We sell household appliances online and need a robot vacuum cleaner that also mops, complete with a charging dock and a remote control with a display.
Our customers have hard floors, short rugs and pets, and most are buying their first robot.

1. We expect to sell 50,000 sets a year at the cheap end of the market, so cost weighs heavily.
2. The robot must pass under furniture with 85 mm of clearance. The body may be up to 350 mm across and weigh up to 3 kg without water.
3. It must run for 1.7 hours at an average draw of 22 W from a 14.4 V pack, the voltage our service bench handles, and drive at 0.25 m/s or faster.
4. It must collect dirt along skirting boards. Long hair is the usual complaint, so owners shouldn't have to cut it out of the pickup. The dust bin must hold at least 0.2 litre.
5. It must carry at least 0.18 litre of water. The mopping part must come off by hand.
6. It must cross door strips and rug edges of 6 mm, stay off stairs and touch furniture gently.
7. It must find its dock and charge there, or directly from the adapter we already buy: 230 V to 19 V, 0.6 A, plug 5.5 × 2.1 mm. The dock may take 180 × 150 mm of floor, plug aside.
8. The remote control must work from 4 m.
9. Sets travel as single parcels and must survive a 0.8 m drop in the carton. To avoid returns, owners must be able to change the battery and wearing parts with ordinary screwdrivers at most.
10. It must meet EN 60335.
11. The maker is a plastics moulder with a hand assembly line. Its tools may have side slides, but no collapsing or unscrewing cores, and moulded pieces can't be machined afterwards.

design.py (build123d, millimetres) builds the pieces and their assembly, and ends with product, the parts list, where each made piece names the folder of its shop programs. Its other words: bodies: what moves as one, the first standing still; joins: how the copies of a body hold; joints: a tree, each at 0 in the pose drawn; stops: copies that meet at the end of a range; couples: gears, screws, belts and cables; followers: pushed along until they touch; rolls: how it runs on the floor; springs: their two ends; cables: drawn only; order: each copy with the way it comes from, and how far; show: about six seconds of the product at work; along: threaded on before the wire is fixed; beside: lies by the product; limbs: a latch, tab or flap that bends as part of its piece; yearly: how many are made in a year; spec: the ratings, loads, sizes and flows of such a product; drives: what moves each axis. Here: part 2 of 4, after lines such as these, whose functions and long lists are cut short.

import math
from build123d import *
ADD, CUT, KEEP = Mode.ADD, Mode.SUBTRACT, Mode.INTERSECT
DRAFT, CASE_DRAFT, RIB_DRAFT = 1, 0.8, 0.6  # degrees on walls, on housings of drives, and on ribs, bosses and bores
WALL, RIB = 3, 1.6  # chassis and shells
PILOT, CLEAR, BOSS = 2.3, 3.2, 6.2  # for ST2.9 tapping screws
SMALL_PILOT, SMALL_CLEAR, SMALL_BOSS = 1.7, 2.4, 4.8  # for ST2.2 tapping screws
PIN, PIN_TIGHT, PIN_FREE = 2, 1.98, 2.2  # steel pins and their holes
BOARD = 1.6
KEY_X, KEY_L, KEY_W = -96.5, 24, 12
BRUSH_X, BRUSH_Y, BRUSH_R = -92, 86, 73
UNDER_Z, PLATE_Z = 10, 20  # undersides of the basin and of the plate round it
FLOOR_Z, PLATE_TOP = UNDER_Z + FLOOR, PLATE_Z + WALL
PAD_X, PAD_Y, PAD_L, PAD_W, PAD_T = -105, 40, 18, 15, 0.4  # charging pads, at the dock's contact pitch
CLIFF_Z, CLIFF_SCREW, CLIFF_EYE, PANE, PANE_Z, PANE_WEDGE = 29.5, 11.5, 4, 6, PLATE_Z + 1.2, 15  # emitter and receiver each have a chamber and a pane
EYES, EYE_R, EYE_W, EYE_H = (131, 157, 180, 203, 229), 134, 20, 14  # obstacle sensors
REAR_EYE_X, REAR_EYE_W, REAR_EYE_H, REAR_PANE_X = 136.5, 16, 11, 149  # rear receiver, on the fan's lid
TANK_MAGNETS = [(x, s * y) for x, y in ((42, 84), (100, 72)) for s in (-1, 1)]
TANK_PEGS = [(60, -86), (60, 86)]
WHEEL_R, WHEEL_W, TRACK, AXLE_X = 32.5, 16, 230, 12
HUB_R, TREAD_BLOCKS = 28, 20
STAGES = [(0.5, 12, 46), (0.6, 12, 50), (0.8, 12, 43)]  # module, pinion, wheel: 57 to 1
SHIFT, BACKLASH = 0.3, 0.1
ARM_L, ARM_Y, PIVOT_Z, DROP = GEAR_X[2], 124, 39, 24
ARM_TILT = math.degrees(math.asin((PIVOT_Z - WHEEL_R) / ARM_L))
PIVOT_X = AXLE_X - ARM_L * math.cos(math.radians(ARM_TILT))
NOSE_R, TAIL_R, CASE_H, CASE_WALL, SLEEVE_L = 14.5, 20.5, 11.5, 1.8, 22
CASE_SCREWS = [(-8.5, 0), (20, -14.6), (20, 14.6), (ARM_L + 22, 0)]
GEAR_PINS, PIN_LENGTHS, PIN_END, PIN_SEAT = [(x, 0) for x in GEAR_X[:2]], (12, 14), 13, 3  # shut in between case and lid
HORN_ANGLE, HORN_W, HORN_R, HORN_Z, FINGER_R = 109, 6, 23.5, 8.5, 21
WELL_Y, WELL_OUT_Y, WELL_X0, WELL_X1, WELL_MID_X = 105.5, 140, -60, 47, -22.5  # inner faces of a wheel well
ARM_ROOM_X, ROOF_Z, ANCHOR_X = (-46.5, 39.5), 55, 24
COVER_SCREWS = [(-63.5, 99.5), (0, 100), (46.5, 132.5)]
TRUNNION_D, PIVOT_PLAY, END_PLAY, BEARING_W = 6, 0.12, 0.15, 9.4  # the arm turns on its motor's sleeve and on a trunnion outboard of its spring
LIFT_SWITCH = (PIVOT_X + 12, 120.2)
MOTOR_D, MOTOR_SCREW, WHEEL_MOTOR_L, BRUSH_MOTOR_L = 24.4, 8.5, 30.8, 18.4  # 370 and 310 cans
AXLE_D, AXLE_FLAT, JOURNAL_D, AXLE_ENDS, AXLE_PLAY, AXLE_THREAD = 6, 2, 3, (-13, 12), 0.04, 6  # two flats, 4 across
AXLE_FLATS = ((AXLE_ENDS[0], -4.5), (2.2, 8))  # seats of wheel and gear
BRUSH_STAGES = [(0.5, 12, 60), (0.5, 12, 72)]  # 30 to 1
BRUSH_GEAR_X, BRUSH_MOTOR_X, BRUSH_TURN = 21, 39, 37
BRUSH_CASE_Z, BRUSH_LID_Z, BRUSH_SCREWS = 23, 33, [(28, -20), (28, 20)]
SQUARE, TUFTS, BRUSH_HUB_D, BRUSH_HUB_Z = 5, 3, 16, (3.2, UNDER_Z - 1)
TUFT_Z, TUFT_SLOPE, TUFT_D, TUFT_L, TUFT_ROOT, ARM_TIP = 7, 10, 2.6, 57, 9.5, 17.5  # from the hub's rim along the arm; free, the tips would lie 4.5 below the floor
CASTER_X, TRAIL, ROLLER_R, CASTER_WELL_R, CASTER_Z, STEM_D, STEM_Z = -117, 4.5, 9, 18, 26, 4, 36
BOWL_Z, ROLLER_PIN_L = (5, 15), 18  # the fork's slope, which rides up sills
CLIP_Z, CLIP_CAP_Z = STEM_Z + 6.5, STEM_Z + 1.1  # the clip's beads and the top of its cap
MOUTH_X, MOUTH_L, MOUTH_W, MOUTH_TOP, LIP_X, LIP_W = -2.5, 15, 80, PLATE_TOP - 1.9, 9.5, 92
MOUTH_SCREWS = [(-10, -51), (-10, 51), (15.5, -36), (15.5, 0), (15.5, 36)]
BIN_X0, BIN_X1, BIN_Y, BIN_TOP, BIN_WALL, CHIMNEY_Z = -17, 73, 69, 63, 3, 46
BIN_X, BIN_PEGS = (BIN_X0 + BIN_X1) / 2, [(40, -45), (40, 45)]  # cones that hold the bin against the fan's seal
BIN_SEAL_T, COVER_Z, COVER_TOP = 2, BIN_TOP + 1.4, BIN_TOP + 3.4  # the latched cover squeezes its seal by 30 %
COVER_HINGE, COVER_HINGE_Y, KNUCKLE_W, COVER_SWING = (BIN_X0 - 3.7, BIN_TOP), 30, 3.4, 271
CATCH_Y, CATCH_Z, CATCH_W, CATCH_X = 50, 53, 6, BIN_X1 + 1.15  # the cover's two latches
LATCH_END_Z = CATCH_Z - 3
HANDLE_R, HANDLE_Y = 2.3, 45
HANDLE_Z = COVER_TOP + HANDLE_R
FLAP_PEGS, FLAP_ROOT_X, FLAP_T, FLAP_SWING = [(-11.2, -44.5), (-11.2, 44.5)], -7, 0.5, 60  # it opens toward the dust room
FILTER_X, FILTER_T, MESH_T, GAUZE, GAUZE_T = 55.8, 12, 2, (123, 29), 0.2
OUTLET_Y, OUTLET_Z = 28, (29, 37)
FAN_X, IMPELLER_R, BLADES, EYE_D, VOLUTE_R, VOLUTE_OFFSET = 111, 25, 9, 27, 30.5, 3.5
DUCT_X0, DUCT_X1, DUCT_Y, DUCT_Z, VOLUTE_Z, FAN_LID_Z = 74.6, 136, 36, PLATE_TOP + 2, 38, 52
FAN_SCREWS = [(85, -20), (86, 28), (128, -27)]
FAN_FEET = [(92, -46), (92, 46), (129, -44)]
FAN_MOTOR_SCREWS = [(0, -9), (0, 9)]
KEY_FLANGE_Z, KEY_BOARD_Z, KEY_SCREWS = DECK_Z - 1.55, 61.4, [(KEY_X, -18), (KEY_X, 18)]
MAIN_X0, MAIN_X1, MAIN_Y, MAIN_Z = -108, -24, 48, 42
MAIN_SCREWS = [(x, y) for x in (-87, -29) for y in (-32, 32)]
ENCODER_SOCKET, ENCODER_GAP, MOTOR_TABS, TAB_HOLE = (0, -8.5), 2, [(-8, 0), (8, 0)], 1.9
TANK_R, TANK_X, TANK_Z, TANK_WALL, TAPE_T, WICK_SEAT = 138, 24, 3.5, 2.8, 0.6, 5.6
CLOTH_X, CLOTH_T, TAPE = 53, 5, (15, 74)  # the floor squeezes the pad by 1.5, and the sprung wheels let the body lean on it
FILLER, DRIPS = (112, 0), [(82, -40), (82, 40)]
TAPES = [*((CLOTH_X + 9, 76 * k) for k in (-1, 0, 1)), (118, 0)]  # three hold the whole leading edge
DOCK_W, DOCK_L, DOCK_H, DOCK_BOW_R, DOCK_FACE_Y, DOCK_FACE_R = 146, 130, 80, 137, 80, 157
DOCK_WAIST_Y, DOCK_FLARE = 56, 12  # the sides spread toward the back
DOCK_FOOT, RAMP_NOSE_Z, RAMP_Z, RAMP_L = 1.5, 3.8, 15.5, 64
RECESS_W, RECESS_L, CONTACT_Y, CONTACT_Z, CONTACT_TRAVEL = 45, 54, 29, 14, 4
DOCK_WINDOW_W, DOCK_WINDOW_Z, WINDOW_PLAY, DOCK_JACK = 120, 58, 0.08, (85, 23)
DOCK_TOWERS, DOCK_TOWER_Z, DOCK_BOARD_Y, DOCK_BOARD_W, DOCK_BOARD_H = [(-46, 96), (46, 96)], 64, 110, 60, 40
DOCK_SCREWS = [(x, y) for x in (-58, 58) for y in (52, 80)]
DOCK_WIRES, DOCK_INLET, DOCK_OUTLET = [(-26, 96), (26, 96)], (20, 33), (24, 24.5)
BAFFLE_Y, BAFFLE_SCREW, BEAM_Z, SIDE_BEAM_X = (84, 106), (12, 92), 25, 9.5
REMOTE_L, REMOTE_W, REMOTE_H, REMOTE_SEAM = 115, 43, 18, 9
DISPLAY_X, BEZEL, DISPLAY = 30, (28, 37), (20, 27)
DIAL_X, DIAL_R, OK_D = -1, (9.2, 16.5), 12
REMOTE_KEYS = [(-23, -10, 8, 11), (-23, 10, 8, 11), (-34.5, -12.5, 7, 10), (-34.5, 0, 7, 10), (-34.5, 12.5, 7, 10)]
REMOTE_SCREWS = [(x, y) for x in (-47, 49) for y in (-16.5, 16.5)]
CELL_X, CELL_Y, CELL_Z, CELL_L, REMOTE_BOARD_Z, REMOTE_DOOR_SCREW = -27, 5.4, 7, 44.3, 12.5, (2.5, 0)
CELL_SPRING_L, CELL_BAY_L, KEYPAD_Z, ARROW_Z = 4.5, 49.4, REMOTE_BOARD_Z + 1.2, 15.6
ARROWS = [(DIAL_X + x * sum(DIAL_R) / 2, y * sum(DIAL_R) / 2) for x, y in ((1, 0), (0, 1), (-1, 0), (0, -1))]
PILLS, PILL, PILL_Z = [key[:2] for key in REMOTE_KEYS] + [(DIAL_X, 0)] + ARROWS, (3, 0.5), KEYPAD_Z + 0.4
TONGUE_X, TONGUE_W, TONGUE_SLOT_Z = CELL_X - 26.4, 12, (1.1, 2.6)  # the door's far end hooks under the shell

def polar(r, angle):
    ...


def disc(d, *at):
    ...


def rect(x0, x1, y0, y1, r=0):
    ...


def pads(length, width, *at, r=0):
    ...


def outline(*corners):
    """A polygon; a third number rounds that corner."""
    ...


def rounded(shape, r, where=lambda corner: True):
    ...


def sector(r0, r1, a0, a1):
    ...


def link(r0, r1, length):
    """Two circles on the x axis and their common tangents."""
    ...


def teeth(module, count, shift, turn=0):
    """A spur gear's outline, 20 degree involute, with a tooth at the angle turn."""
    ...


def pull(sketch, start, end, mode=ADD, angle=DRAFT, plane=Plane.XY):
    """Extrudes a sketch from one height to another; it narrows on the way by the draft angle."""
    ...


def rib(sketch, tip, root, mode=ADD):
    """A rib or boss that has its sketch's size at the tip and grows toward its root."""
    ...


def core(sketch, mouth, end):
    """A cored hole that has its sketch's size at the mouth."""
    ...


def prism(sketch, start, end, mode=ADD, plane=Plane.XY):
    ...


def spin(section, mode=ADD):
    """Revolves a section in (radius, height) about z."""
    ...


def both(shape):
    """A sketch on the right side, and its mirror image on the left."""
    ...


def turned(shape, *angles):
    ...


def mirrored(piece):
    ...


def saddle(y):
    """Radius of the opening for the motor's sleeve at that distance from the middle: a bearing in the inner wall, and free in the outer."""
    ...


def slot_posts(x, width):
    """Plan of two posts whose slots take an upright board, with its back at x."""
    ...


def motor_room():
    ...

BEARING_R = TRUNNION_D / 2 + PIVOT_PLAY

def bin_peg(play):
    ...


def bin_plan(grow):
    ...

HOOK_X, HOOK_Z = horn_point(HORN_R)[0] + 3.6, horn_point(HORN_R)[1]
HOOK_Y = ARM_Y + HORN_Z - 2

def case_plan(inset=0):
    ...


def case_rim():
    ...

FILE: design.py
def make_gear_lid():
    top, shoulder, tip = CASE_H + CASE_WALL, WELL_OUT_Y - ARM_Y - END_PLAY, WELL_OUT_Y - ARM_Y + 2.3
    with BuildPart() as part:
        prism(case_rim(), CASE_H, top)
        prism((case_plan(CASE_WALL + 0.15) - case_plan(CASE_WALL + 1.15)) & rect(-20, 12, -20, 20) - disc(SMALL_BOSS + 0.6, *CASE_SCREWS), CASE_H - 1.2, CASE_H)  # stepped seam
        prism((case_plan(CASE_WALL + 0.15) - case_plan(CASE_WALL + 1.15)) & rect(44, 90, -30, 30) - disc(SMALL_BOSS + 0.6, *CASE_SCREWS), CASE_H - 1.2, CASE_H)
        pull(disc(9.6, (ARM_L, 0)), CASE_H, 8.3)
        spin(outline((0, top), (4, top), (4, shoulder), (TRUNNION_D / 2, shoulder), (TRUNNION_D / 2, tip - 0.3), (TRUNNION_D / 2 - 0.3, tip), (0, tip)))  # trunnion, the arm's outer journal
        core(disc(3), CASE_H, tip - 1.5)
        prism(disc(5.95, (ARM_L, 0)), 8, 12.3, CUT)  # seat of a 3 x 6 x 4 bush
        prism(disc(SMALL_CLEAR, *CASE_SCREWS), CASE_H - 2, top, CUT)
        prism(disc(4.8, *GEAR_PINS), top, top + 1.2)
        prism(disc(PIN + 0.05, *GEAR_PINS), CASE_H, PIN_END + 0.1, CUT)
    return part.part


PINION_L, PINION_BORE, PIN_BORE_R = 4.2, 1.95, 1.1


def make_pinion():
    module, count, _ = STAGES[0]
    with BuildPart() as part:
        prism(teeth(module, count, SHIFT), 0, PINION_L)
        prism(disc(PINION_BORE), 0, PINION_L, CUT)
    return part.part


def wheel_teeth(stage):
    """The large wheel of a stage, with a gap toward its pinion at -x."""
    module, _, count = stage
    return teeth(module, count, -SHIFT, 180 + 180 / count)


def make_first_gear():
    with BuildPart() as part:
        spin(outline((PIN_BORE_R, 4), (9, 4), (9, 2.7), (10, 2.7), (10, 6.2), (PIN_BORE_R, 6.2)))
        prism(teeth(*STAGES[1][:2], SHIFT) - disc(2 * PIN_BORE_R), 6.2, CASE_H - 0.15)
        prism(wheel_teeth(STAGES[0]) - disc(19), 2.7, 6.2)
    return part.part


def make_second_gear():
    with BuildPart() as part:
        spin(outline((PIN_BORE_R, 7), (13, 7), (13, 10.8), (12.3, 10.8), (12.3, 9.2), (2.6, 9.2), (2.5, CASE_H - 0.15), (PIN_BORE_R, CASE_H - 0.15)))
        prism(teeth(*STAGES[2][:2], SHIFT) - disc(2 * PIN_BORE_R), 2.15, 7)
        prism(wheel_teeth(STAGES[1]) - disc(25), 7, 10.8)
    return part.part


def flatted(d, flat):
    return disc(d) & pads(2 * flat, 2 * d)


def make_output_gear():
    low, high = AXLE_FLATS[1]
    with BuildPart() as part:
        spin(outline((0, low), (5, low), (5, 2.6), (15, 2.6), (15, 6.4), (14, 6.4), (14, 4.8), (5.1, 4.8), (5, high), (0, high)))
        prism(flatted(AXLE_D - 0.12, AXLE_FLAT - 0.03), 0, CASE_H, CUT)
        prism(wheel_teeth(STAGES[2]) - disc(29), 2.6, 6.4)
    return part.part


def make_axle():
    (start, end), step, r, small = AXLE_ENDS, AXLE_FLATS[1][1], (AXLE_D - AXLE_PLAY) / 2, (JOURNAL_D - AXLE_PLAY) / 2
    with BuildPart() as part:
        spin(outline((0, start), (r - 0.3, start), (r, start + 0.3), (r, step - 0.3), (r - 0.3, step), (small, step), (small, end - 0.3), (small - 0.3, end), (0, end)))
        for a, b in AXLE_FLATS:
            prism(turned(rect(AXLE_FLAT, AXLE_D, -AXLE_D, AXLE_D), 0, 180), a, b, CUT)
        prism(disc(2), start, start + AXLE_THREAD, CUT)  # M2
        prism(disc(1.6), start, start + AXLE_THREAD + 1, CUT)
    return part.part


WHEEL_Z = TRACK / 2 - ARM_Y  # the wheel's middle, along its axle
HUB_WAIST = sum(AXLE_FLATS[0]) / 2 - WHEEL_Z


def make_wheel_hub():
    """About its middle plane; the rim is open toward the gearbox and overlaps the bearing's boss."""
    half, web = WHEEL_W / 2, AXLE_ENDS[0] - WHEEL_Z - 0.1
    with BuildPart() as part:
        pull(disc(2 * HUB_R), half, -half)
        pull(disc(2 * HUB_R - 2 * WALL) - disc(10.8), half, web + WALL, CUT)
        prism(disc(12), AXLE_FLATS[0][1] - WHEEL_Z, half, CUT)
        pull(disc(2 * HUB_R - 2 * WALL), -half, web, CUT)
        rib(turned(rect(4.5, HUB_R - 1, -RIB / 2, RIB / 2), *range(30, 360, 60)), web + 7.5, web + 1)
        for end in (AXLE_FLATS[0][1] - WHEEL_Z, web):
            rib(flatted(AXLE_D - AXLE_PLAY - 0.06, AXLE_FLAT - 0.03), HUB_WAIST, end, CUT)  # a push fit, 0.06 tight at its waist
    return part.part


def make_tyre():
    half, pitch = WHEEL_W / 2, 360 / TREAD_BLOCKS
    with BuildPart() as part:
        for s in (-1, 1):
            blocks = turned(sector(HUB_R, WHEEL_R, -0.3 * pitch, 0.3 * pitch), *[k * pitch + (s > 0) * pitch / 2 for k in range(TREAD_BLOCKS)])
            pull(disc(2 * WHEEL_R - 3) + blocks, 0, s * half, angle=RIB_DRAFT)
        pull(disc(2 * HUB_R), half, -half, CUT)
    return part.part


def arm_roof():
    lean = math.radians(HORN_ANGLE - ARM_TILT - DROP)
    stop_x = PIVOT_X + (ROOF_Z + 2 - PIVOT_Z) / math.tan(lean) + HORN_W / 2 / math.sin(lean)  # the horn meets the roof here at full drop
    return rounded(rect(stop_x + 0.2, ARM_ROOM_X[1] + 2, ARM_Y - 3, WELL_OUT_Y + 2), 5, lambda v: v.X > 0 and v.Y > ARM_Y)


def bearing_cap():
    return rect(PIVOT_X - 2.5, PIVOT_X + BEARING_W, WELL_OUT_Y, WELL_OUT_Y + 1.9)


def make_wheel_cover_right():
    def hood(grow):
        with BuildPart() as shape:
            pull(rect(-40, 60, WELL_Y - grow, ARM_Y + 0.3 + grow), PIVOT_Z - 0.01 * (not grow), 75, angle=RIB_DRAFT)
            prism(disc(2 * (WHEEL_R + 1.8 + 0.9 * grow), (AXLE_X, WHEEL_R)), -150, -90, KEEP, Plane.XZ)
        return shape.part

    with BuildPart() as part:
        add(hood(2))
        pull(rect(WELL_X0 - 2, WELL_MID_X + 0.8, WELL_Y - 2, ARM_Y - 0.5) + arm_roof(), PIVOT_Z, ROOF_Z + 2, angle=RIB_DRAFT)
        pull(rect(WELL_MID_X, -10, WELL_Y - 2, ARM_Y - 2.5), PIVOT_Z, PIVOT_Z + 10, angle=RIB_DRAFT)
        prism(disc(9, *COVER_SCREWS), PIVOT_Z, PIVOT_Z + 2.5)
        prism(rect(38, 46, 128.5, 136.5) + rect(-65, -59.5, 100, WELL_Y - 0.5), PIVOT_Z, PIVOT_Z + 2.5)
        add(hood(0), mode=CUT)
        pull(motor_room(), PIVOT_Z, ROOF_Z, CUT, RIB_DRAFT)
        pull(rounded(rect(-70, ARM_ROOM_X[1], ARM_Y - 0.5, WELL_OUT_Y), 3, lambda v: v.X > 0 and v.Y > ARM_Y), PIVOT_Z, ROOF_Z, CUT, RIB_DRAFT)
        pull(bearing_cap(), PIVOT_Z + BEARING_R, ROOF_Z - 6, angle=RIB_DRAFT)  # shuts the trunnion's slot
        prism(rect(AXLE_X - 1, AXLE_X + 1, ARM_Y + 6, ARM_Y + 13), WHEEL_R + TAIL_R + 0.02, ROOF_Z)  # upper stop
        prism(disc(2 * saddle(WELL_Y), (PIVOT_X, PIVOT_Z)), 3 - WELL_Y, -1 - WELL_Y, CUT, Plane.XZ)
        prism(disc(2 * saddle(ARM_Y), (PIVOT_X, PIVOT_Z)), 4 - ARM_Y, -1 - ARM_Y, CUT, Plane.XZ)
        rib(pads(2.4, 10.6, (ANCHOR_X + 1.2, HOOK_Y - 0.3)), HOOK_Z - 0.5, ROOF_Z + 1)  # shelf under the spring's hook
        rib(pads(11, 2, (ANCHOR_X + 6.5, HOOK_Y + 3.2)), HOOK_Z - 0.5, ROOF_Z + 1)
        rib(pads(2.4, 3, (ANCHOR_X + 1.2, HOOK_Y)), HOOK_Z + 4, ROOF_Z + 1)  # the hook goes round this post
        rib(disc(PIN, *[(LIFT_SWITCH[0], LIFT_SWITCH[1] + d) for d in (-3.25, 3.25)]), ROOF_Z + 7, ROOF_Z + 1)
        prism(disc(CLEAR, *COVER_SCREWS), PIVOT_Z, PIVOT_Z + 2.5, CUT)
    return part.part


def make_wheel_cover_left():
    return mirrored(make_wheel_cover_right())


# ---------------------------------------------------------------- side brushes

def brush_plan(inset=0):
    return link(20.8 - inset, 18 - inset, BRUSH_GEAR_X) + Pos(BRUSH_GEAR_X, 0) * link(17.9 - inset, 13.5 - inset, BRUSH_MOTOR_X - BRUSH_GEAR_X)


def make_brush_case():
    floor = BRUSH_CASE_Z + 2
    with BuildPart() as part:
        pull(brush_plan() + disc(7.5, *BRUSH_SCREWS), BRUSH_LID_Z, BRUSH_CASE_Z)
        pull(brush_plan(1.6), BRUSH_LID_Z, floor, CUT)
        pull(disc(10.7), BRUSH_CASE_Z, UNDER_Z)  # bearing sleeve
        core(disc(7.05), floor, UNDER_Z)
        pull(disc(5, (BRUSH_GEAR_X, 0)), BRUSH_CASE_Z, floor - PIN_SEAT - 1)
        prism(disc(PIN_TIGHT, (BRUSH_GEAR_X, 0)), floor - PIN_SEAT, floor, CUT)
        core(disc(CLEAR + 0.2, *BRUSH_SCREWS), BRUSH_LID_Z, BRUSH_CASE_Z)
    return part.part


def make_brush_lid():
    with BuildPart() as part:
        prism(brush_plan() + disc(7.5, *BRUSH_SCREWS), BRUSH_LID_Z, BRUSH_LID_Z + 2)
        prism(sector(18, 19.05, 100, 260), BRUSH_LID_Z - 1.2, BRUSH_LID_Z)  # stepped seam
        prism(disc(PIN + 0.05, (BRUSH_GEAR_X, 0)), BRUSH_LID_Z, BRUSH_LID_Z + 1.1, CUT)
        holes = disc(4.6) + disc(CLEAR, *BRUSH_SCREWS) + disc(6.5, (BRUSH_MOTOR_X, 0)) + disc(2.2, (BRUSH_MOTOR_X, -MOTOR_SCREW), (BRUSH_MOTOR_X, MOTOR_SCREW))
        prism(holes, BRUSH_LID_Z, BRUSH_LID_Z + 2, CUT)
    return part.part


def make_brush_gear():
    """Its pinion looks to +x, and is turned toward the brush in the drive."""
    with BuildPart() as part:
        spin(outline((PIN_BORE_R, 29.2), (13.5, 29.2), (13.5, 32.2), (12.5, 32.2), (12.5, 31), (2.6, 31), (2.5, BRUSH_LID_Z - 0.15), (PIN_BORE_R, BRUSH_LID_Z - 0.15)))
        prism(teeth(*BRUSH_STAGES[1][:2], SHIFT) - disc(2 * PIN_BORE_R), BRUSH_CASE_Z + 2.15, 29.2)
        prism(wheel_teeth(BRUSH_STAGES[0]) - disc(26), 29.2, 32.2)
    return part.part


def make_brush_shaft():
    module, _, count = BRUSH_STAGES[1]
    thrust, top, shoulder = BRUSH_CASE_Z + 2.1, BRUSH_LID_Z - 0.15, UNDER_Z - 0.9
    with BuildPart() as part:
        spin(outline((0, shoulder), (3.25, shoulder), (3.42, thrust), (4.5, thrust), (4.5, 25.5), (16.5, 25.5), (16.5, 28.5), (15.5, 28.5), (15.5, 27.3),
                     (3.4, 27.3), (3.3, top), (2.2, top), (2.2, BRUSH_LID_Z + 2), (1.2, BRUSH_LID_Z + 2), (1, 14.5), (0, 14.5)))
        pull(pads(SQUARE, SQUARE, r=1.2), shoulder, 5.5, angle=RIB_DRAFT)
        prism(disc(SMALL_PILOT), 5, 13, CUT)
        prism(teeth(module, count, -SHIFT, 180 / count) - disc(32), 25.5, 28.5)
    return part.part


def make_felt_washer():
    with BuildPart() as part:
        prism(disc(13) - disc(6.6), 0, 1.2)
    return part.part


ARM_ANGLES = range(0, 360, 360 // TUFTS)
ALONG_ARM = Plane((BRUSH_HUB_D / 2, 0, TUFT_Z), (0, 1, 0), (polar(1, TUFT_SLOPE)[0], 0, -polar(1, TUFT_SLOPE)[1]))


def hub_plan():
    """The hub with three keys, which drive the arms."""
    return disc(BRUSH_HUB_D) + turned(pads(2.4, 3, (-BRUSH_HUB_D / 2, 0), r=0.5), *ARM_ANGLES)


def make_brush_hub():
    """The brush's only stiff part; it passes the dock's ramp at 4 mm."""
    low, high = BRUSH_HUB_Z
    with BuildPart() as part:
        prism(hub_plan(), low, high)
        pull(disc(BRUSH_HUB_D - 2.8) - disc(10), high, 5.4, CUT)
        pull(pads(SQUARE + 0.1, SQUARE + 0.1, r=1.1), high + 0.1, 5.5, CUT, RIB_DRAFT)
        prism(disc(5.4), low, 4.2, CUT)
        prism(disc(SMALL_CLEAR), low, 6, CUT)
    return part.part


def make_brush_arms():
    """Soft arms that slope to the floor; their necks give way to the dock and to rugs."""
    with BuildPart() as arm:
        spin(outline((0, 1), (1.5, 1), (1.5, TUFT_ROOT - 3), (2.3, TUFT_ROOT - 1.2), (2.3, ARM_TIP - 0.5), (1.9, ARM_TIP), (TUFT_D / 2, ARM_TIP), (TUFT_D / 2, TUFT_ROOT), (0, TUFT_ROOT)))
    with BuildPart() as part:
        prism(disc(BRUSH_HUB_D + 5) - hub_plan(), *BRUSH_HUB_Z)
        with PolarLocations(0, TUFTS):
            add(ALONG_ARM * arm.part)
    return part.part


def make_tuft():
    """A straight bunch of nylon bristles as the floor bends it, drawn as five strands"""
    with BuildPart() as part:
        prism(disc(TUFT_D), TUFT_ROOT, ARM_TIP + 4, plane=ALONG_ARM)
        for k in range(-2, 3):
            with BuildSketch(ALONG_ARM.offset(ARM_TIP + 3)):
                with Locations((0.22 * k, 0.1 * (k % 2))):
                    Circle(0.7)
            for r, spread, z in ((50, 0.9, 1.4), (BRUSH_R - 0.2, 1.6, 0.72)):
                with BuildSketch(Plane.YZ.offset(r)):
                    with Locations((spread * k, z + 0.3 * spread * (k % 2))):
                        Circle(0.7)
            loft()
    return part.part


# ---------------------------------------------------------------- caster

def make_caster_fork():
    (foot, brim), r, roof = BOWL_Z, CASTER_WELL_R - 1.5, CASTER_Z - 4
    box = lambda grow: rect(TRAIL - 10 - grow, 20, -6.6 - grow, 6.6 + grow, 1 + grow)
    with BuildPart() as part:
        spin(outline((0, foot), (7, foot), (r, brim), (r - 0.2, roof + 2), (0, roof + 2)))
        with BuildPart(mode=CUT):
            spin(outline((0, 12), (r - 5.4, 12), (r - 2.1, brim + 0.6), (r - 1.9, roof + 2), (0, roof + 2)))
            rib(box(1.7), roof + 2, 11, CUT)
        pull(box(0.1) & disc(2 * r - 4), foot, roof, CUT, RIB_DRAFT)
        prism(disc(8.5), roof + 2, CASTER_Z)
        prism(disc(STEM_D - 0.1), roof, CASTER_Z, CUT)
        prism(disc(PIN_TIGHT, (TRAIL, ROLLER_R)), -20, 20, CUT, Plane.XZ)
    return part.part


def make_caster_roller():
    half = 6.2
    with BuildPart() as part:
        spin(outline((0, -half), (2.8, -half), (2.9, -1), (5.7, -1), (5.8, -5.6), (7.6, -5.6), (ROLLER_R - 0.05, -1), (ROLLER_R, 0),
                     (ROLLER_R - 0.05, 1), (7.6, 5.6), (5.8, 5.6), (5.7, 1), (2.9, 1), (2.8, half), (0, half)))
        prism(disc(PIN_FREE), -half, half, CUT)
    return part.part


STEM_HEAD, STEM_GROOVE = (7, CASTER_Z - 5.4, CASTER_Z - 4), (3.2, CLIP_Z - 1, CLIP_Z + 0.8)


def make_caster_stem():
    (head, low, high), (groove, start, end), r = STEM_HEAD, STEM_GROOVE, STEM_D / 2
    with BuildPart() as part:
        spin(outline((0, low), (head / 2, low, 0.3), (head / 2, high), (r, high), (r, end + 1.7), (r - 0.3, end + 2), (0, end + 2)))
        prism(disc(STEM_D + 1) - disc(groove), start, end, CUT)
    return part.part


CLIP_BORE, CLIP_BEAD = STEM_D / 2 + 0.25, STEM_GROOVE[0] / 2 + 0.05  # radii
CLIP_LEAD = [(CLIP_BEAD, CLIP_Z - 0.15), (CLIP_BORE - 0.06, CLIP_Z - 1.1), (CLIP_BORE, STEM_Z)]


def make_caster_clip():
    """A cap on the chassis's tube. Its three fingers snap into the stem's groove, and a pull by hand takes the caster out for cleaning."""
    tube, top = 4.22, CLIP_CAP_Z
    with BuildPart() as part:
        spin(outline((tube, STEM_Z), (tube, STEM_Z - 2.6), (tube + 0.3, STEM_Z - 3), (tube + 1.2, STEM_Z - 3), (tube + 1.1, top), (CLIP_BORE + 1.1, top),
                     (CLIP_BORE + 0.95, CLIP_Z + 1.2), (CLIP_BORE, CLIP_Z + 1.2), (CLIP_BEAD, CLIP_Z + 0.15), *CLIP_LEAD))
        pull(turned(rect(1, 5, -1.1, 1.1), 60, 180, 300), CLIP_Z + 2, top, CUT)
    return part.part


# ---------------------------------------------------------------- mouth, bin and fan

def mouth_plan(grow=0):
    return pads(MOUTH_L + 2 * grow, MOUTH_W + 2 * grow, (MOUTH_X, 0), r=2 + grow)


def make_mouth():
    low = UNDER_Z - 2.8
    wing = outline((LIP_X - 1, LIP_W / 2 + 0.8), (LIP_X + 1.2, LIP_W / 2 + 1.6), (-16, 62), (-17.5, 60.5))
    with BuildPart() as part:
        prism(outline((-19, -63.5, 2), (-15, -63.5), (19, -46, 3), (19, 46, 3), (-15, 63.5), (-19, 63.5, 2)), low, UNDER_Z)
        prism(both(wing), low - 2.8, low)  # wings that lead the dirt in
        prism(outline((-19, low - 2.8), (-6, low - 2.8), (-19, UNDER_Z - 1)), -70, 70, CUT, Plane.XZ)  # ramp that rides up a carpet's edge
        pull(mouth_plan(1.7), UNDER_Z, MOUTH_TOP, angle=RIB_DRAFT)
        pull(mouth_plan(0.15), low, MOUTH_TOP, CUT, RIB_DRAFT)
        prism(pads(1.4, LIP_W + 0.4, (LIP_X, 0)), low, UNDER_Z, CUT)
        prism(pads(4.2, LIP_W + 0.4, (LIP_X, 0)), UNDER_Z - 1.2, UNDER_Z, CUT)
        prism(disc(SMALL_CLEAR, *MOUTH_SCREWS), low, UNDER_Z, CUT)
    return part.part


LIP_SECTION = [(-0.6, 0.6), (0.6, 0.6), (0.6, UNDER_Z - 1.2), (2, UNDER_Z - 1.2), (2, UNDER_Z), (-2, UNDER_Z), (-2, UNDER_Z - 1.2), (-0.6, UNDER_Z - 1.2)]


def make_lip():
    with BuildPart() as part:
        prism(outline(*LIP_SECTION), -LIP_W / 2, LIP_W / 2, plane=Plane.XZ)
    return part.part


def sheet(shape, thickness):
    with BuildPart() as part:
        prism(shape, 0, thickness)
    return part.part


def make_mouth_seal():
    return sheet(pads(MOUTH_L + 8, MOUTH_W + 8, r=6) - pads(MOUTH_L, MOUTH_W, r=2), 3)


def make_fan_seal():
    high = OUTLET_Z[1] - OUTLET_Z[0]
    return sheet(pads(2 * OUTLET_Y + 8, high + 6.4, r=2) - pads(2 * OUTLET_Y, high, r=2), 3)


def make_exhaust_pad():
    """Reticulated foam, 10 pores an inch."""
    return sheet(pads(26, 16, r=1), 3)


def outlet():
    return rect(-OUTLET_Y, OUTLET_Y, *OUTLET_Z, 2)


def knuckle(profile, y0, y1, parting):
    """A lug of the cover's hinge on the right side: profile lies about the hinge's axis."""
    plan = rect(BIN_X0 - 10, BIN_X0 + 5, y0, y1)
    with BuildPart() as part:
        for end in (BIN_TOP - 10, BIN_TOP + 5):
            pull(plan, parting, end, angle=RIB_DRAFT)
        prism(Pos(*COVER_HINGE) * profile, -BIN_Y, 0, KEEP, Plane.XZ)
    return part.part


def make_bin():
    """Open over its whole top. The front wall steps in to be the chimney's, and the step carries the flap's root."""
    floor, front, step = PLATE_TOP + BIN_WALL, MOUTH_X - MOUTH_L / 2, FLAP_PEGS[1][1]
    lug = knuckle(disc(5.6) + rect(0, 5, -2.8, 0), COVER_HINGE_Y - KNUCKLE_W, COVER_HINGE_Y, BIN_TOP)
    with BuildPart() as part:
        pull(bin_plan(0), BIN_TOP, PLATE_TOP, angle=RIB_DRAFT)
        chamfer(part.edges().group_by(Axis.Z)[0], 1.2)  # leads it past the fan's seal
        pull(bin_plan(-BIN_WALL), BIN_TOP, floor, CUT, RIB_DRAFT)
        rib(mouth_plan(1.8) + rect(BIN_X0 + 2, FLAP_PEGS[1][0] + 1.6, -step - 1.8, step + 1.8), CHIMNEY_Z, floor)  # inlet chimney
        prism(disc(2.6, *FLAP_PEGS), CHIMNEY_Z, CHIMNEY_Z + 2.5)
        pull(mouth_plan(0.25), PLATE_TOP, CHIMNEY_Z, CUT, RIB_DRAFT)
        pull(rect(BIN_X0 - 2, front - 2.6, -step, step), PLATE_TOP, CHIMNEY_Z - 2.6, CUT, RIB_DRAFT)
        prism(disc(8, *BIN_PEGS), floor, floor + 1)
        with Locations(*down(BIN_PEGS, PLATE_TOP)):
            add(bin_peg(0.15), mode=CUT)
        rib(both(rect(FILTER_X - MESH_T - 2.6, FILTER_X - MESH_T - 1, BIN_Y - 6, BIN_Y - 2)), BIN_TOP - 3, floor)  # the filters' seal presses them against these guides
        add([lug, lug.mirror(Plane.XZ)])
        prism(disc(PIN_FREE, COVER_HINGE), -BIN_Y, BIN_Y, CUT, Plane.XZ)
        for y in (-CATCH_Y, CATCH_Y):
            prism(outline((BIN_X1 - 0.5, CATCH_Z), (CATCH_X, CATCH_Z), (CATCH_X, CATCH_Z + 0.5), (BIN_X1 - 0.5, CATCH_Z + 4.4)), y - CATCH_W / 2, y + CATCH_W / 2, plane=Plane.XZ)
        prism(outlet(), BIN_X1 - 4, BIN_X1 + 1, CUT, Plane.YZ)
    return part.part


def latch_windows():
    return pads(CATCH_W + 0.8, 4, *[(y, CATCH_Z + 2) for y in (-CATCH_Y, CATCH_Y)])


def make_bin_seal():
    return sheet(bin_plan(0) - bin_plan(-BIN_WALL), BIN_SEAL_T)


def make_bin_cover():
    """Hinged at the front and latched at the rear; it folds right back against the bin's front wall."""
    lip_z, latch_z, wall = BIN_TOP - 2.6, LATCH_END_Z, COVER_TOP - COVER_Z
    low, high = COVER_Z - BIN_TOP, COVER_TOP - BIN_TOP
    ear = knuckle(outline((-2.7, -2.7, 2.6), (2.7, -2.7, 2.6), (2.7, low), (4.4, low), (4.4, high), (-2.76, high, high - low)), COVER_HINGE_Y + 0.3, COVER_HINGE_Y + 0.3 + KNUCKLE_W, COVER_Z)
    latches = lambda x: both(rect(x, BIN_X1 + 1.75, CATCH_Y - CATCH_W, CATCH_Y + CATCH_W))
    dish = lambda grow: rect(BIN_X + 1 - grow, BIN_X + 22.5 + grow, -14 - grow, 14 + grow, 5 + grow)
    with BuildPart() as part:
        prism(bin_plan(0) + latches(BIN_X1 - 1), COVER_Z, COVER_TOP)
        pull(bin_plan(-BIN_WALL - 0.4) - bin_plan(-BIN_WALL - 1.9), COVER_Z, lip_z)
        rib(pads(10.5, 1.2, *[(FILTER_X + 5, y) for y in (-40, 0, 40)]) + pads(1.4, 2 * BIN_Y - 8, (FILTER_X - 0.4, 0)), lip_z, COVER_Z)  # hold the filters down
        rib(rect(BIN_X0 + 4.2, BIN_X0 + 5.4, -MOUTH_W / 2, MOUTH_W / 2), CHIMNEY_Z + FLAP_T, COVER_Z)  # holds the flap's root down
        pull(dish(1.7), COVER_Z, COVER_Z - 5, angle=10)
        pull(dish(0), COVER_TOP, COVER_Z - 5 + wall, CUT, 10)  # lets a finger under the handle
        pull(both(rect(BIN_X - 4, BIN_X + 4, HANDLE_Y + 0.3, HANDLE_Y + 3.3)), COVER_TOP, HANDLE_Z + HANDLE_R, angle=RIB_DRAFT)  # lugs of the handle
        add([ear, ear.mirror(Plane.XZ)])
        pull(latches(BIN_X1 + 0.25), COVER_Z, latch_z, angle=RIB_DRAFT)
        for y in (-CATCH_Y, CATCH_Y):
            prism(outline((BIN_X1 + 1, latch_z), (BIN_X1 + 3.3, latch_z), (BIN_X1 + 3.3, latch_z + 1.2), (BIN_X1 + 1, latch_z + 2.2)), y - 5, y + 5, plane=Plane.XZ)  # lips for the fingers
        prism(latch_windows(), BIN_X1, BIN_X1 + 4, CUT, Plane.YZ)
        prism(disc(PIN_FREE, (BIN_X, HANDLE_Z)) + disc(PIN_TIGHT, COVER_HINGE), -BIN_Y, BIN_Y, CUT, Plane.XZ)
    return part.part


def make_bin_handle():
    """A bail about its pivot, lying on the cover."""
    bow = rounded(rect(-10, 27, -HANDLE_Y, HANDLE_Y), 22, lambda v: v.X > 0) - rounded(rect(-20, 19, 5 - HANDLE_Y, HANDLE_Y - 5), 16, lambda v: v.X > 0)
    with BuildPart() as part:
        prism(bow & rect(0, 50, -80, 80), -HANDLE_R, 0.7)
        for s in (-1, 1):
            prism(disc(2 * HANDLE_R), s * (HANDLE_Y - 5), s * HANDLE_Y, plane=Plane.XZ)
        prism(disc(PIN_TIGHT), -80, 80, CUT, Plane.XZ)
    return part.part


def make_inlet_flap():
    """Its root lies at the chimney's front, and its ears pull off their pegs for washing."""
    leaf = rect(BIN_X0 + 3.4, MOUTH_X + MOUTH_L / 2 + 1.6, -MOUTH_W / 2 - 1.6, MOUTH_W / 2 + 1.6) + rect(BIN_X0 + 3.4, FLAP_ROOT_X, -48, 48)
    return sheet(rounded(leaf, 1.5) - disc(2.3, *FLAP_PEGS), FLAP_T)


FILTER_W, FILTER_Z = 2 * (BIN_Y - BIN_WALL) - 1, (PLATE_TOP + BIN_WALL + 0.15, BIN_TOP - 2.7)


def make_mesh_frame():
    """Frame of the washable first filter; the gauze is welded into its rebate."""
    half = (FILTER_Z[1] - FILTER_Z[0]) / 2
    with BuildPart() as part:
        prism(pads(FILTER_W, 2 * half, r=1) - pads(21.6, GAUZE[1] - 4, *[(24.2 * k, 0) for k in range(-2, 3)], r=1.5), 0, MESH_T)
        prism(pads(GAUZE[0] + 0.3, GAUZE[1] + 0.3, r=1), 0, GAUZE_T, CUT)
        pull(pads(16, 1.6, (-36, half - 1.2), (36, half - 1.2)), 0, -6)  # tabs to pull it out by
        for s in (-1, 1):
            prism(outline((1 - half, 0), (half - 1, 0), (half - 1, -1.1), (1 - half, -0.4)), s * (BIN_Y - 6.5), s * FILTER_W / 2, plane=Plane.YZ)  # wedges that squeeze the filter's seal
    return part.part


def make_gauze():
    """Woven, with 0.25 mm meshes; drawn as a plain sheet"""
    return sheet(pads(*GAUZE, r=1), GAUZE_T)


def make_filter():
    """A pleated cartridge whose frame stands 2 behind the paper; the paper is drawn as open pleats"""
    high = FILTER_Z[1] - FILTER_Z[0]
    with BuildPart() as part:
        prism(pads(FILTER_W, high, r=1) - pads(2.4, high - 7.5, *[(3 * k, 0) for k in range(-19, 20)]), 0, FILTER_T)
        prism(pads(119, 27, r=1), FILTER_T - 2, FILTER_T, CUT)
    return part.part


def make_filter_seal():
    return sheet(pads(126, 33.6, r=1) - pads(119, 27, r=1), 3)


def duct_plan(inset=0):
    return rect(DUCT_X0 + inset, DUCT_X1 - inset, inset - DUCT_Y, DUCT_Y - inset, 4 - inset)


def volute_plan(grow):
    return disc(2 * (VOLUTE_R + grow), (FAN_X, VOLUTE_OFFSET)) + rect(FAN_X, DUCT_X1 + (0 if grow else 20), 15 - grow, VOLUTE_OFFSET + VOLUTE_R - 0.2 + grow)

def make_fan_duct():
    with BuildPart() as part:
        pull(duct_plan(), DUCT_Z, VOLUTE_Z, angle=RIB_DRAFT)
        prism(rect(DUCT_X0 + 0.14, DUCT_X0 + 1.3, 4 - DUCT_Y, DUCT_Y - 4), VOLUTE_Z, VOLUTE_Z + 2.6)
        for x, y in FAN_FEET:
            prism(disc(14, (x, y)) + rect(x - 5, x + 5, y, math.copysign(DUCT_Y - 2, y)), DUCT_Z, DUCT_Z + 2)
        pull(duct_plan(2) - disc(BOSS, *FAN_SCREWS), VOLUTE_Z, DUCT_Z + 2, CUT, RIB_DRAFT)
        core(disc(PILOT + 0.1, *FAN_SCREWS), VOLUTE_Z, DUCT_Z + 2)
        prism(disc(9, *FAN_FEET), DUCT_Z, DUCT_Z + 2, CUT)
        prism(outlet(), DUCT_X0 - 1, DUCT_X0 + 3, CUT, Plane.YZ)
    return part.part


def make_fan_volute():
    with BuildPart() as part:
        prism((duct_plan() & rect(DUCT_X0 + 1.45, 200, -50, 50)) + volute_plan(2.2), VOLUTE_Z, VOLUTE_Z + 2)
        pull(volute_plan(2) + disc(7.4, *FAN_SCREWS), VOLUTE_Z + 2, FAN_LID_Z, angle=CASE_DRAFT)
        pull(volute_plan(0), FAN_LID_Z, VOLUTE_Z + 2, CUT)
        prism(disc(EYE_D, (FAN_X, 0)), VOLUTE_Z, FAN_LID_Z, CUT)
        core(disc(CLEAR + 0.3, *FAN_SCREWS), FAN_LID_Z, VOLUTE_Z)
    return part.part


def make_fan_lid():
    with BuildPart() as part:
        prism(volute_plan(2) + disc(7.4, *FAN_SCREWS), FAN_LID_Z, FAN_LID_Z + 2)
        prism(Pos(FAN_X, VOLUTE_OFFSET) * sector(VOLUTE_R - 1.3, VOLUTE_R - 0.15, 95, 200), FAN_LID_Z - 1, FAN_LID_Z)  # spigot
        pull(slot_posts(REAR_EYE_X, REAR_EYE_W), FAN_LID_Z + 2, FAN_LID_Z + 9, angle=RIB_DRAFT)  # take the rear receiver
        prism(disc(8.2, (FAN_X, 0)) + disc(2.2, *[(FAN_X + x, y) for x, y in FAN_MOTOR_SCREWS]) + disc(CLEAR, *FAN_SCREWS), FAN_LID_Z, FAN_LID_Z + 2, CUT)
    return part.part


BLADE_Z = (42, 48)


def make_impeller():
    blade = (Pos(4, 15) * sector(17.2, 18.3, -70, 20)) & (disc(2 * IMPELLER_R - 0.6) - disc(EYE_D - 3))
    with BuildPart() as part:
        prism(disc(2 * IMPELLER_R), BLADE_Z[1], BLADE_Z[1] + 1.5)
        pull(turned(blade, *range(0, 360, 360 // BLADES)), *BLADE_Z, angle=-1.5)
        spin(outline((0, 43.5), (2.8, 43.5), (4, BLADE_Z[1]), (3.4, BLADE_Z[1] + 1.5), (3.3, BLADE_Z[1] + 3), (0, BLADE_Z[1] + 3)))
        prism(disc(2.97), 43, FAN_LID_Z, CUT)
    return part.part


def make_impeller_shroud():
    with BuildPart() as part:
        prism(disc(2 * IMPELLER_R + 2) - disc(EYE_D - 4), BLADE_Z[0] - 1.2, BLADE_Z[0])
        prism(disc(2 * IMPELLER_R + 2) - disc(2 * IMPELLER_R - 0.4), BLADE_Z[0], BLADE_Z[0] + 0.6)  # rim that centres it on the blades
        prism(disc(EYE_D - 1.4) - disc(EYE_D - 4), VOLUTE_Z + 1, BLADE_Z[0] - 1.2)  # neck in the volute's eye
    return part.part


# ---------------------------------------------------------------- mop tank

def tank_plan(inset=0):
    shape = (disc(2 * (TANK_R - inset)) & rect(TANK_X + inset, 200, -200, 200)) - both(rect(0, 52 + inset, 101 - inset, 200))
    return rounded(shape, 7 - inset / 2)


def make_tank():
    top, floor = PLATE_Z - TANK_WALL, TANK_Z + TANK_WALL
    with BuildPart() as part:
        pull(tank_plan(), top, TANK_Z, angle=3)
        pull(tank_plan(TANK_WALL), top, floor, CUT, 3)
        rib(pads(30, RIB, (62, -20), (62, 20), (84, -56), (84, 56)), top, floor)  # baffles, which carry the lid
        prism(disc(10, *DRIPS), floor, floor + 3)
        prism(disc(WICK_SEAT, *DRIPS), TANK_Z, floor + 1, CUT)  # seats of the wicks
        prism(pads(12, 1.5, *DRIPS), floor, floor + 3, CUT)  # let the last water reach them
        prism(pads(TAPE[0] + 0.4, TAPE[1] + 0.4, *TAPES), TANK_Z, TANK_Z + 2 * TAPE_T, CUT)
    return part.part


def make_tank_lid():
    low = PLATE_Z - TANK_WALL
    with BuildPart() as part:
        prism(tank_plan(), low, PLATE_Z)
        prism(tank_plan(TANK_WALL + 0.2) - tank_plan(TANK_WALL + 1.4), low - 1.5, low)  # tongue for the weld
        prism(disc(12, *TANK_MAGNETS) + disc(26, FILLER), low - 2, low)
        prism(disc(8.2, *TANK_MAGNETS), PLATE_Z - 3, PLATE_Z, CUT)
        prism(disc(22, FILLER), PLATE_Z - 2.5, PLATE_Z, CUT)
        prism(disc(12, FILLER), low - 3, PLATE_Z, CUT)
        prism(disc(4, *TANK_PEGS), PLATE_Z, PLATE_TOP + 0.4)
    return part.part


def make_tank_plug():
    with BuildPart() as part:
        prism(disc(17) + rect(0, 10.4, -3, 3, 1), 0, 1.8)
        pull(disc(12.8), 0, -4, angle=3)
        pull(disc(8.5), -4, 0, CUT, 3)
        prism(disc(1.3), -1, 2, CUT)  # vent
    return part.part


def make_wick():
    return sheet(disc(6), 4)


def cloth_plan():
    return rounded((disc(2 * TANK_R - 2) & rect(CLOTH_X, 200, -200, 200)), 8)


def make_mop_cloth():
    """A pad of microfibre pile."""
    return sheet(cloth_plan(), CLOTH_T)


def make_tape():
    return sheet(pads(*TAPE), TAPE_T)


# ---------------------------------------------------------------- dock

def dock_half(y):
    """Half the dock's width behind its waist."""
    return DOCK_W / 2 + (y - DOCK_WAIST_Y) * math.tan(math.radians(DOCK_FLARE))


def dock_side():
    """The right side at the socket, with z outward."""
    y, z = DOCK_JACK
    return Plane((dock_half(y), y, z), (*polar(1, 90 - DOCK_FLARE), 0), (*polar(1, -DOCK_FLARE), 0))


def dock_bow(inset, *front):
    side = [*front, (dock_half(140) - inset / math.cos(math.radians(DOCK_FLARE)), 140)]
    return disc(2 * (DOCK_BOW_R - inset), (0, DOCK_L - DOCK_BOW_R)) & outline(*side, *[(-x, *rest) for x, *rest in side[::-1]])


def dock_face(inset):
    return disc(2 * (DOCK_FACE_R + inset), (0, DOCK_FACE_Y - DOCK_FACE_R))


def dock_plan(inset=0):
    half, waist = DOCK_W / 2 - inset, DOCK_WAIST_Y + inset * math.tan(math.radians(DOCK_FLARE / 2))
    return rounded(dock_bow(inset, (half, inset, 17 - inset), (half, waist, 60 + inset)), 11 - inset, lambda v: v.Y > 90)


def housing_plan(inset=0):
    edge = inset + 0.3
    return rounded(dock_bow(edge, (dock_half(30) - edge / math.cos(math.radians(DOCK_FLARE)), 30)) - dock_face(inset), 10.7 - inset)


def recess_plan(grow=0):
    return rounded(rect(-RECESS_W / 2 - grow, RECESS_W / 2 + grow, -10, RECESS_L + grow), RECESS_W / 2 + grow - 0.5, lambda v: v.Y > 0)


def ramp(lift):
    """The dock's side view up to its ramp, raised by lift."""
    return outline((-10, -5), (140, -5), (140, RAMP_Z + lift), (RAMP_L, RAMP_Z + lift, 20), (-10, RAMP_NOSE_Z + lift - 10 * (RAMP_Z - RAMP_NOSE_Z) / RAMP_L))


def make_dock_base():
    contacts = [(-PAD_Y, CONTACT_Y), (PAD_Y, CONTACT_Y)]
    plate_top = DOCK_FOOT + 1.5
    with BuildPart() as room:
        pull(dock_plan(2) - recess_plan(2) - rect(-80, 80, -5, 8), DOCK_FOOT, RAMP_Z)
        prism(ramp(-2), -90, 90, KEEP, Plane.YZ)
    with BuildPart() as mounds:
        pull(pads(20, 46, (-PAD_Y, 36), (PAD_Y, 36), r=5), 4, 20, angle=8)
        prism(outline((12, 5.5), (24, 10.6), (34, 11.6), (60, 14), (60, 12.9), (50, 11.5)), -90, 90, KEEP, Plane.YZ)
    with BuildPart() as part:
        pull(dock_plan(), DOCK_FOOT, RAMP_Z + 1)
        prism(ramp(0), -90, 90, KEEP, Plane.YZ)
        add(mounds.part)
        pull(recess_plan(), RAMP_Z, DOCK_FOOT + 1.8, CUT, 2)
        prism(housing_plan(2.3) - housing_plan(3.6) - disc(16, (dock_half(DOCK_JACK[0]) - 3, DOCK_JACK[0] + 0.7)), RAMP_Z - 1, RAMP_Z + 2)  # spigot of the cover, notched for the socket's nut
        rib(disc(10, *DOCK_TOWERS), DOCK_TOWER_Z, RAMP_Z - 1)
        post = rect(DOCK_BOARD_W / 2 - 1.5, DOCK_BOARD_W / 2 + 1.8, DOCK_BOARD_Y - 1.7, DOCK_BOARD_Y + BOARD + 1.7) - rect(0, DOCK_BOARD_W / 2 + 0.2, DOCK_BOARD_Y - 0.2, DOCK_BOARD_Y + BOARD + 0.2)
        rib(post + post.mirror(Plane.YZ), RAMP_Z + 16, RAMP_Z - 1)
        add(room.part, mode=CUT)
        for x, y in DOCK_SCREWS:
            rib(disc(SMALL_BOSS, (x, y)), plate_top + 0.9, min(RAMP_Z, RAMP_NOSE_Z + y * (RAMP_Z - RAMP_NOSE_Z) / RAMP_L) - 1)
        rib(disc(SMALL_BOSS, BAFFLE_SCREW), RAMP_Z - 7, RAMP_Z - 1)
        prism(disc(SMALL_PILOT, *DOCK_SCREWS), plate_top, 11, CUT)
        prism(disc(SMALL_PILOT, BAFFLE_SCREW), RAMP_Z - 8, RAMP_Z, CUT)
        pull(disc(7.2, *DOCK_TOWERS), RAMP_Z - 3, DOCK_TOWER_Z - 2, CUT, RIB_DRAFT)
        prism(disc(CLEAR, *DOCK_TOWERS), DOCK_TOWER_Z - 3, DOCK_TOWER_Z, CUT)
        prism(disc(7.3, *contacts), 0, 20, CUT)
        prism(disc(10, *contacts), 0, plate_top + CONTACT_TRAVEL + 0.8, CUT)
        prism(disc(6, *DOCK_WIRES), RAMP_Z - 3, RAMP_Z + 1, CUT)  # ways of the contacts' wires
    return part.part


def make_dock_plate():
    with BuildPart() as part:
        prism(dock_plan(2.3) - recess_plan(2.3) - rect(-80, 80, -5, 16), DOCK_FOOT, DOCK_FOOT + 1.5)
        prism(disc(3.4, (-PAD_Y, CONTACT_Y), (PAD_Y, CONTACT_Y)), DOCK_FOOT + 1.5, DOCK_FOOT + 3.5)  # pegs of the springs
        pull(disc(8.4, *DOCK_SCREWS), DOCK_FOOT + 1.5, DOCK_FOOT + 2.4)
        prism(disc(SMALL_CLEAR, *DOCK_SCREWS), 0, 5, CUT)
        prism(disc(4.8, *DOCK_SCREWS), DOCK_FOOT, DOCK_FOOT + 1, CUT)
    return part.part


def dock_opening(play):
    half, top = DOCK_WINDOW_W / 2 - play, DOCK_WINDOW_Z - play
    return outline((-half - 1, RAMP_Z - 1), (half + 1, RAMP_Z - 1), (half, top, 4), (-half, top, 4))


def make_dock_cover():
    with BuildPart() as part:
        pull(housing_plan(), RAMP_Z, DOCK_H)
        fillet(part.edges().group_by(Axis.Z)[-1], 1.5)
        pull(housing_plan(2), RAMP_Z, DOCK_H - 2, CUT)
        prism(dock_opening(0), -55, -90, CUT, Plane.XZ)
        rib(disc(BOSS, *DOCK_TOWERS), DOCK_TOWER_Z, DOCK_H - 1)
        core(disc(PILOT + 0.1, *DOCK_TOWERS), DOCK_TOWER_Z, DOCK_H - 2)
        rib(pads(1.2, 8, (-20, DOCK_BOARD_Y + 1), (20, DOCK_BOARD_Y + 1)), RAMP_Z + DOCK_BOARD_H + 0.2, DOCK_H - 1)  # ribs that hold the board down
        prism(disc(8.2), -4, 1, CUT, dock_side())
    return part.part


def make_dock_window():
    with BuildPart() as part:
        pull(housing_plan(), RAMP_Z, DOCK_H)
        pull(housing_plan(2), RAMP_Z, DOCK_H, CUT)
        prism(dock_opening(WINDOW_PLAY), -55, -90, KEEP, Plane.XZ)
    return part.part


def make_beam_baffle():
    """A slit tunnel narrows the middle emitter's beam; wings at its mouth keep each side emitter's beam on its own side."""
    (y0, y1), (x, y) = BAFFLE_Y, BAFFLE_SCREW
    fins = pads(3, 1.4, *[(s * 3, y0 + 0.7 + 4.5 * k) for s in (-1, 1) for k in range(4)])
    wings = pads(SIDE_BEAM_X - 5, 1.4, *[(s * (SIDE_BEAM_X + 4) / 2, y0 + 0.7) for s in (-1, 1)])
    with BuildPart() as part:
        prism(rect(-5.6, 5.6, y0, y1) + wings + rect(0, x + 3.5, y - 3.5, y + 3.5, 2), 0, 1.6)
        pull(pads(1.4, y1 - y0, (-4.9, (y0 + y1) / 2), (4.9, (y0 + y1) / 2)) + fins + wings, 1.6, BEAM_Z - RAMP_Z + 8, angle=RIB_DRAFT)
        prism(disc(SMALL_CLEAR, BAFFLE_SCREW), 0, 2, CUT)
    return part.part


CONTACT_SECTION = [(0, 5.5), (2.3, 5.5), (2.3, 0), (4.7, 0), (4.7, 0.8), (3.5, 0.8), (3.5, 5.6), (3, 6.5), (1.8, 7), (0, 7)]


def make_dock_contact():
    with BuildPart() as part:
        spin(outline(*CONTACT_SECTION))
    return part.part


def make_dc_plug():
    """Moulded plug 5.5 x 2.1 of the adapter's lead; z is out of the socket."""
    with BuildPart() as part:
        spin(outline((1.05, -9.5), (2.75, -9.5), (2.75, 0), (4.5, 0), (4.5, 14, 2), (3.2, 18), (2, 30), (0, 30), (0, 0), (1.05, 0)))
    return part.part


def make_adapter():
    """Plug-in supply with a Europlug nose, lying on its side."""
    with BuildPart() as part:
        prism(pads(62, 40, r=5), 0, 26)
        fillet(part.edges().group_by(Axis.Z)[-1] + part.edges().group_by(Axis.Z)[0], 2)
        prism(outline((-1, 13), (3, 6.2), (29, 6.2), (33, 13), (29, 19.8), (3, 19.8)), 19, 38, plane=Plane.XZ)
        prism(disc(4, (6.7, 13), (25.3, 13)), 38, 57, plane=Plane.XZ)
        prism(disc(6, (0, 13)), -40, -30, plane=Plane.YZ)
    return part.part


# ---------------------------------------------------------------- remote control

def remote_plan(inset=0):
    return rounded(disc(240 - 2 * inset, (REMOTE_L / 2 - 120, 0)) & disc(240 - 2 * inset, (120 - REMOTE_L / 2, 0)) & pads(200, REMOTE_W - 2 * inset), 4 - inset)


def arrow_plan(grow):
    return (disc(2 * (DIAL_R[1] + grow)) - disc(2 * (DIAL_R[0] - grow))) & outline((2.2 - 1.4 * grow, 0), (32.2 - 1.4 * grow, -30), (32.2 - 1.4 * grow, 30))


def key_plan(grow):
    return disc(OK_D + 2 * grow, (DIAL_X, 0)) + [pads(w + 2 * grow, h + 2 * grow, (x, y), r=3 + grow) for x, y, w, h in REMOTE_KEYS]


def emitter_notch():
    return rect(REMOTE_L / 2 - 4, REMOTE_L / 2 + 4, -2.5, 2.5)


def tongue_slot():
    return rect(TONGUE_X - 2, TONGUE_X + 2, -TONGUE_W / 2 - 0.3, TONGUE_W / 2 + 0.3)


def cell_door_plan(play):
    return rect(TONGUE_X + play, REMOTE_DOOR_SCREW[0] + 4.5 - play, play - 12.2, 12.2 - play, 2)


def make_remote_top():
    ceiling = REMOTE_H - 2
    with BuildPart() as part:
        pull(remote_plan(), REMOTE_SEAM, REMOTE_H, angle=2)
        fillet(part.edges().group_by(Axis.Z)[-1], 1.2)
        pull(remote_plan(1.6), REMOTE_SEAM, ceiling, CUT, 2)
        rib(disc(SMALL_BOSS - 0.4, *REMOTE_SCREWS), 4, ceiling + 1)
        core(disc(SMALL_PILOT + 0.1, *REMOTE_SCREWS), 4, ceiling)
        prism(pads(DISPLAY[0] + 5.4, DISPLAY[1] + 5.4, (DISPLAY_X, 0)) - pads(DISPLAY[0] + 3.2, DISPLAY[1] + 3.2, (DISPLAY_X, 0)), ceiling - 1.5, ceiling)  # frame of the display
        prism(pads(1.2, 24, (-41, 0)), ceiling - 1.1, ceiling)  # presses the keypad's edge
        prism(disc(2 * DIAL_R[1] + 2.2, (DIAL_X, 0)) - disc(2 * DIAL_R[0] - 2.2, (DIAL_X, 0)), ceiling, ARROW_Z + 1, CUT)  # room for the arrows' flanges
        prism(key_plan(0.25) + Pos(DIAL_X, 0) * turned(arrow_plan(0.2), 0, 90, 180, 270) + pads(*DISPLAY, (DISPLAY_X, 0)), ceiling, REMOTE_H, CUT)
        prism(pads(BEZEL[0] + 0.2, BEZEL[1] + 0.2, (DISPLAY_X, 0), r=2), REMOTE_H - 1, REMOTE_H, CUT)
        prism(emitter_notch(), REMOTE_SEAM, REMOTE_BOARD_Z - 0.5, CUT)
    return part.part


def make_remote_bottom():
    bay = lambda grow: pads(CELL_BAY_L + 0.1 + 2 * grow, 4 * CELL_Y + 0.4 + 2 * grow, (CELL_X, 0))
    with BuildPart() as part:
        pull(remote_plan(), REMOTE_SEAM, 0, angle=4)
        fillet(part.edges().group_by(Axis.Z)[0], 2)
        pull(remote_plan(1.6), REMOTE_SEAM, 2.4, CUT, 4)
        rib(bay(1.3), REMOTE_BOARD_Z, 2)
        rib(pads(1.2, 20, (DISPLAY_X - 7, 0)), REMOTE_BOARD_Z, 2)
        prism(disc(7.6, *REMOTE_SCREWS), 2, 4)
        pull(disc(10, REMOTE_DOOR_SCREW), 2, 4.5)
        rib(disc(SMALL_BOSS, REMOTE_DOOR_SCREW), 9.5, 2)
        prism(cell_door_plan(0), 0, 1.2, CUT)
        prism(tongue_slot(), *TONGUE_SLOT_Z, CUT)
        prism(disc(7.3, REMOTE_DOOR_SCREW), 0, 3, CUT)
        pull(bay(0.1), 0, REMOTE_BOARD_Z, CUT, RIB_DRAFT)
        prism(disc(SMALL_PILOT, REMOTE_DOOR_SCREW), 0, 10, CUT)
        prism(disc(4.6, *REMOTE_SCREWS), 0, 2.2, CUT)
        prism(disc(SMALL_CLEAR, *REMOTE_SCREWS), 0, 4, CUT)
    return part.part


def make_remote_door():
    with BuildPart() as part:
        prism(cell_door_plan(0.2), 0, 1.2)
        prism(pads(1.2, 18, (CELL_X - 14, 0), (CELL_X + 14, 0)), 1.2, CELL_Z - 5.15)
        prism(pads(44, 1, (CELL_X, 0)), 1.2, 3.6)  # rib between the cells
        prism(rect(TONGUE_X - 1.6, TONGUE_X + 1.4, -TONGUE_W / 2, TONGUE_W / 2) + rect(TONGUE_X, TONGUE_X + 5, -2.8, 2.8), 1.2, 2.2)  # tongue
        prism(disc(7, REMOTE_DOOR_SCREW), 1.2, 3)
        prism(disc(4.6, REMOTE_DOOR_SCREW), 0, 1.9, CUT)
        prism(disc(SMALL_CLEAR, REMOTE_DOOR_SCREW), 0, 4, CUT)
    return part.part


def make_remote_keypad():
    """Each key hangs in a membrane 0.5 thick, and is moulded onto a carbon pill that stands 0.4 over the board."""
    with BuildPart() as part:
        prism(rect(-42, DIAL_X + DIAL_R[1] + 1, -19, 19, 2), KEYPAD_Z, KEYPAD_Z + 1.2)
        pull(key_plan(0), KEYPAD_Z + 1.2, REMOTE_H + 1.2, angle=2)
        fillet(part.edges().group_by(Axis.Z)[-1], 0.8)
        pull(disc(3.6, *ARROWS), KEYPAD_Z + 1.2, ARROW_Z + 1.9, angle=2)
        prism(key_plan(0.8) + disc(6, *ARROWS), KEYPAD_Z, KEYPAD_Z + 0.7, CUT)
        prism(disc(PILL[0], *PILLS), PILL_Z, PILL_Z + PILL[1], CUT)
    return part.part


def make_arrow_key():
    with BuildPart() as part:
        pull(rounded(arrow_plan(0), 1), ARROW_Z, REMOTE_H + 1.2)
        prism(arrow_plan(0.8), ARROW_Z, ARROW_Z + 0.95)
        prism(arrow_plan(-1.4), ARROW_Z, ARROW_Z + 1.9, CUT)
    return part.part


def make_display_bezel():
    return sheet(pads(*BEZEL, r=2) - pads(*DISPLAY, r=1), 1)


def make_display():
    return sheet(pads(DISPLAY[0] + 3, DISPLAY[1] + 3), REMOTE_H - 2 - KEYPAD_Z)


CLIP_T, CLIP_W, CLIP_BEND, CLIP_FOOT, CLIP_LEG = 0.3, 6, 0.9, 4, 8.5


def make_cell_contact():
    """Its foot lies under the board at z = 0; its leg leans on the bay's wall at x = 0."""
    with BuildPart() as part:
        corner = CLIP_T + CLIP_BEND
        section = Pos(corner, -corner) * sector(CLIP_BEND, corner, 90, 180) + rect(corner, CLIP_FOOT, -CLIP_T, 0) + rect(0, CLIP_T, -CLIP_LEG, -corner)
        prism(section, -CLIP_W / 2, CLIP_W / 2, plane=Plane.XZ)
    return part.part


# ---------------------------------------------------------------- circuit boards, bare

def make_main_board():
    return sheet(rect(MAIN_X0, MAIN_X1, -MAIN_Y, MAIN_Y, 3) - disc(CLEAR, *MAIN_SCREWS), BOARD)


def make_key_board():
    return sheet(pads(20, 44, (KEY_X, 0), r=2) - disc(SMALL_CLEAR, *KEY_SCREWS), BOARD)


def make_cliff_board():
    return sheet(rect(-8.5, CLIFF_SCREW + 3, -4.8, 4.8, 2) - disc(SMALL_CLEAR, (CLIFF_SCREW, 0)), BOARD)


def make_obstacle_board():
    return sheet(pads(EYE_W, EYE_H, r=1), BOARD)


def make_receiver_board():
    return sheet(pads(REAR_EYE_W, REAR_EYE_H, r=1), BOARD)


def make_encoder_board():
    return sheet(pads(22, 24, r=5) - disc(7) - disc(TAB_HOLE, *MOTOR_TABS), BOARD)


def make_dock_board():
    return sheet(pads(DOCK_BOARD_W, DOCK_BOARD_H, r=1), BOARD)


def make_remote_board():
    return sheet(pads(REMOTE_L - 9, REMOTE_W - 5, r=1) - pads(12, 8, *[(x + math.copysign(3, x), y + math.copysign(1, y)) for x, y in REMOTE_SCREWS], r=2), 1.2)


# ---------------------------------------------------------------- bought parts

def pan_head(d, head, high, length, point):
    """A cross-recessed pan head screw; the shank points to -z."""
    with BuildPart() as part:
        spin(outline((0, -length), (0.1 * d if point else 0.38 * d, -length), (d / 2, (0.8 if point else 0.12) * d - length), (d / 2, 0), (head / 2, 0), (head / 2, 0.55 * high), (0.33 * head, high), (0, high)))
        prism(pads(0.5 * head, 0.12 * head) + pads(0.12 * head, 0.5 * head), 0.45 * high, high, CUT)
    return part.part


def make_tapping_screw(d, length):
    return pan_head(d, *{2.9: (5.5, 2.4), 2.2: (4.2, 1.83)}[d], length, True)


def make_m2_screw(length):
    return pan_head(2, 4, 1.6, length, False)
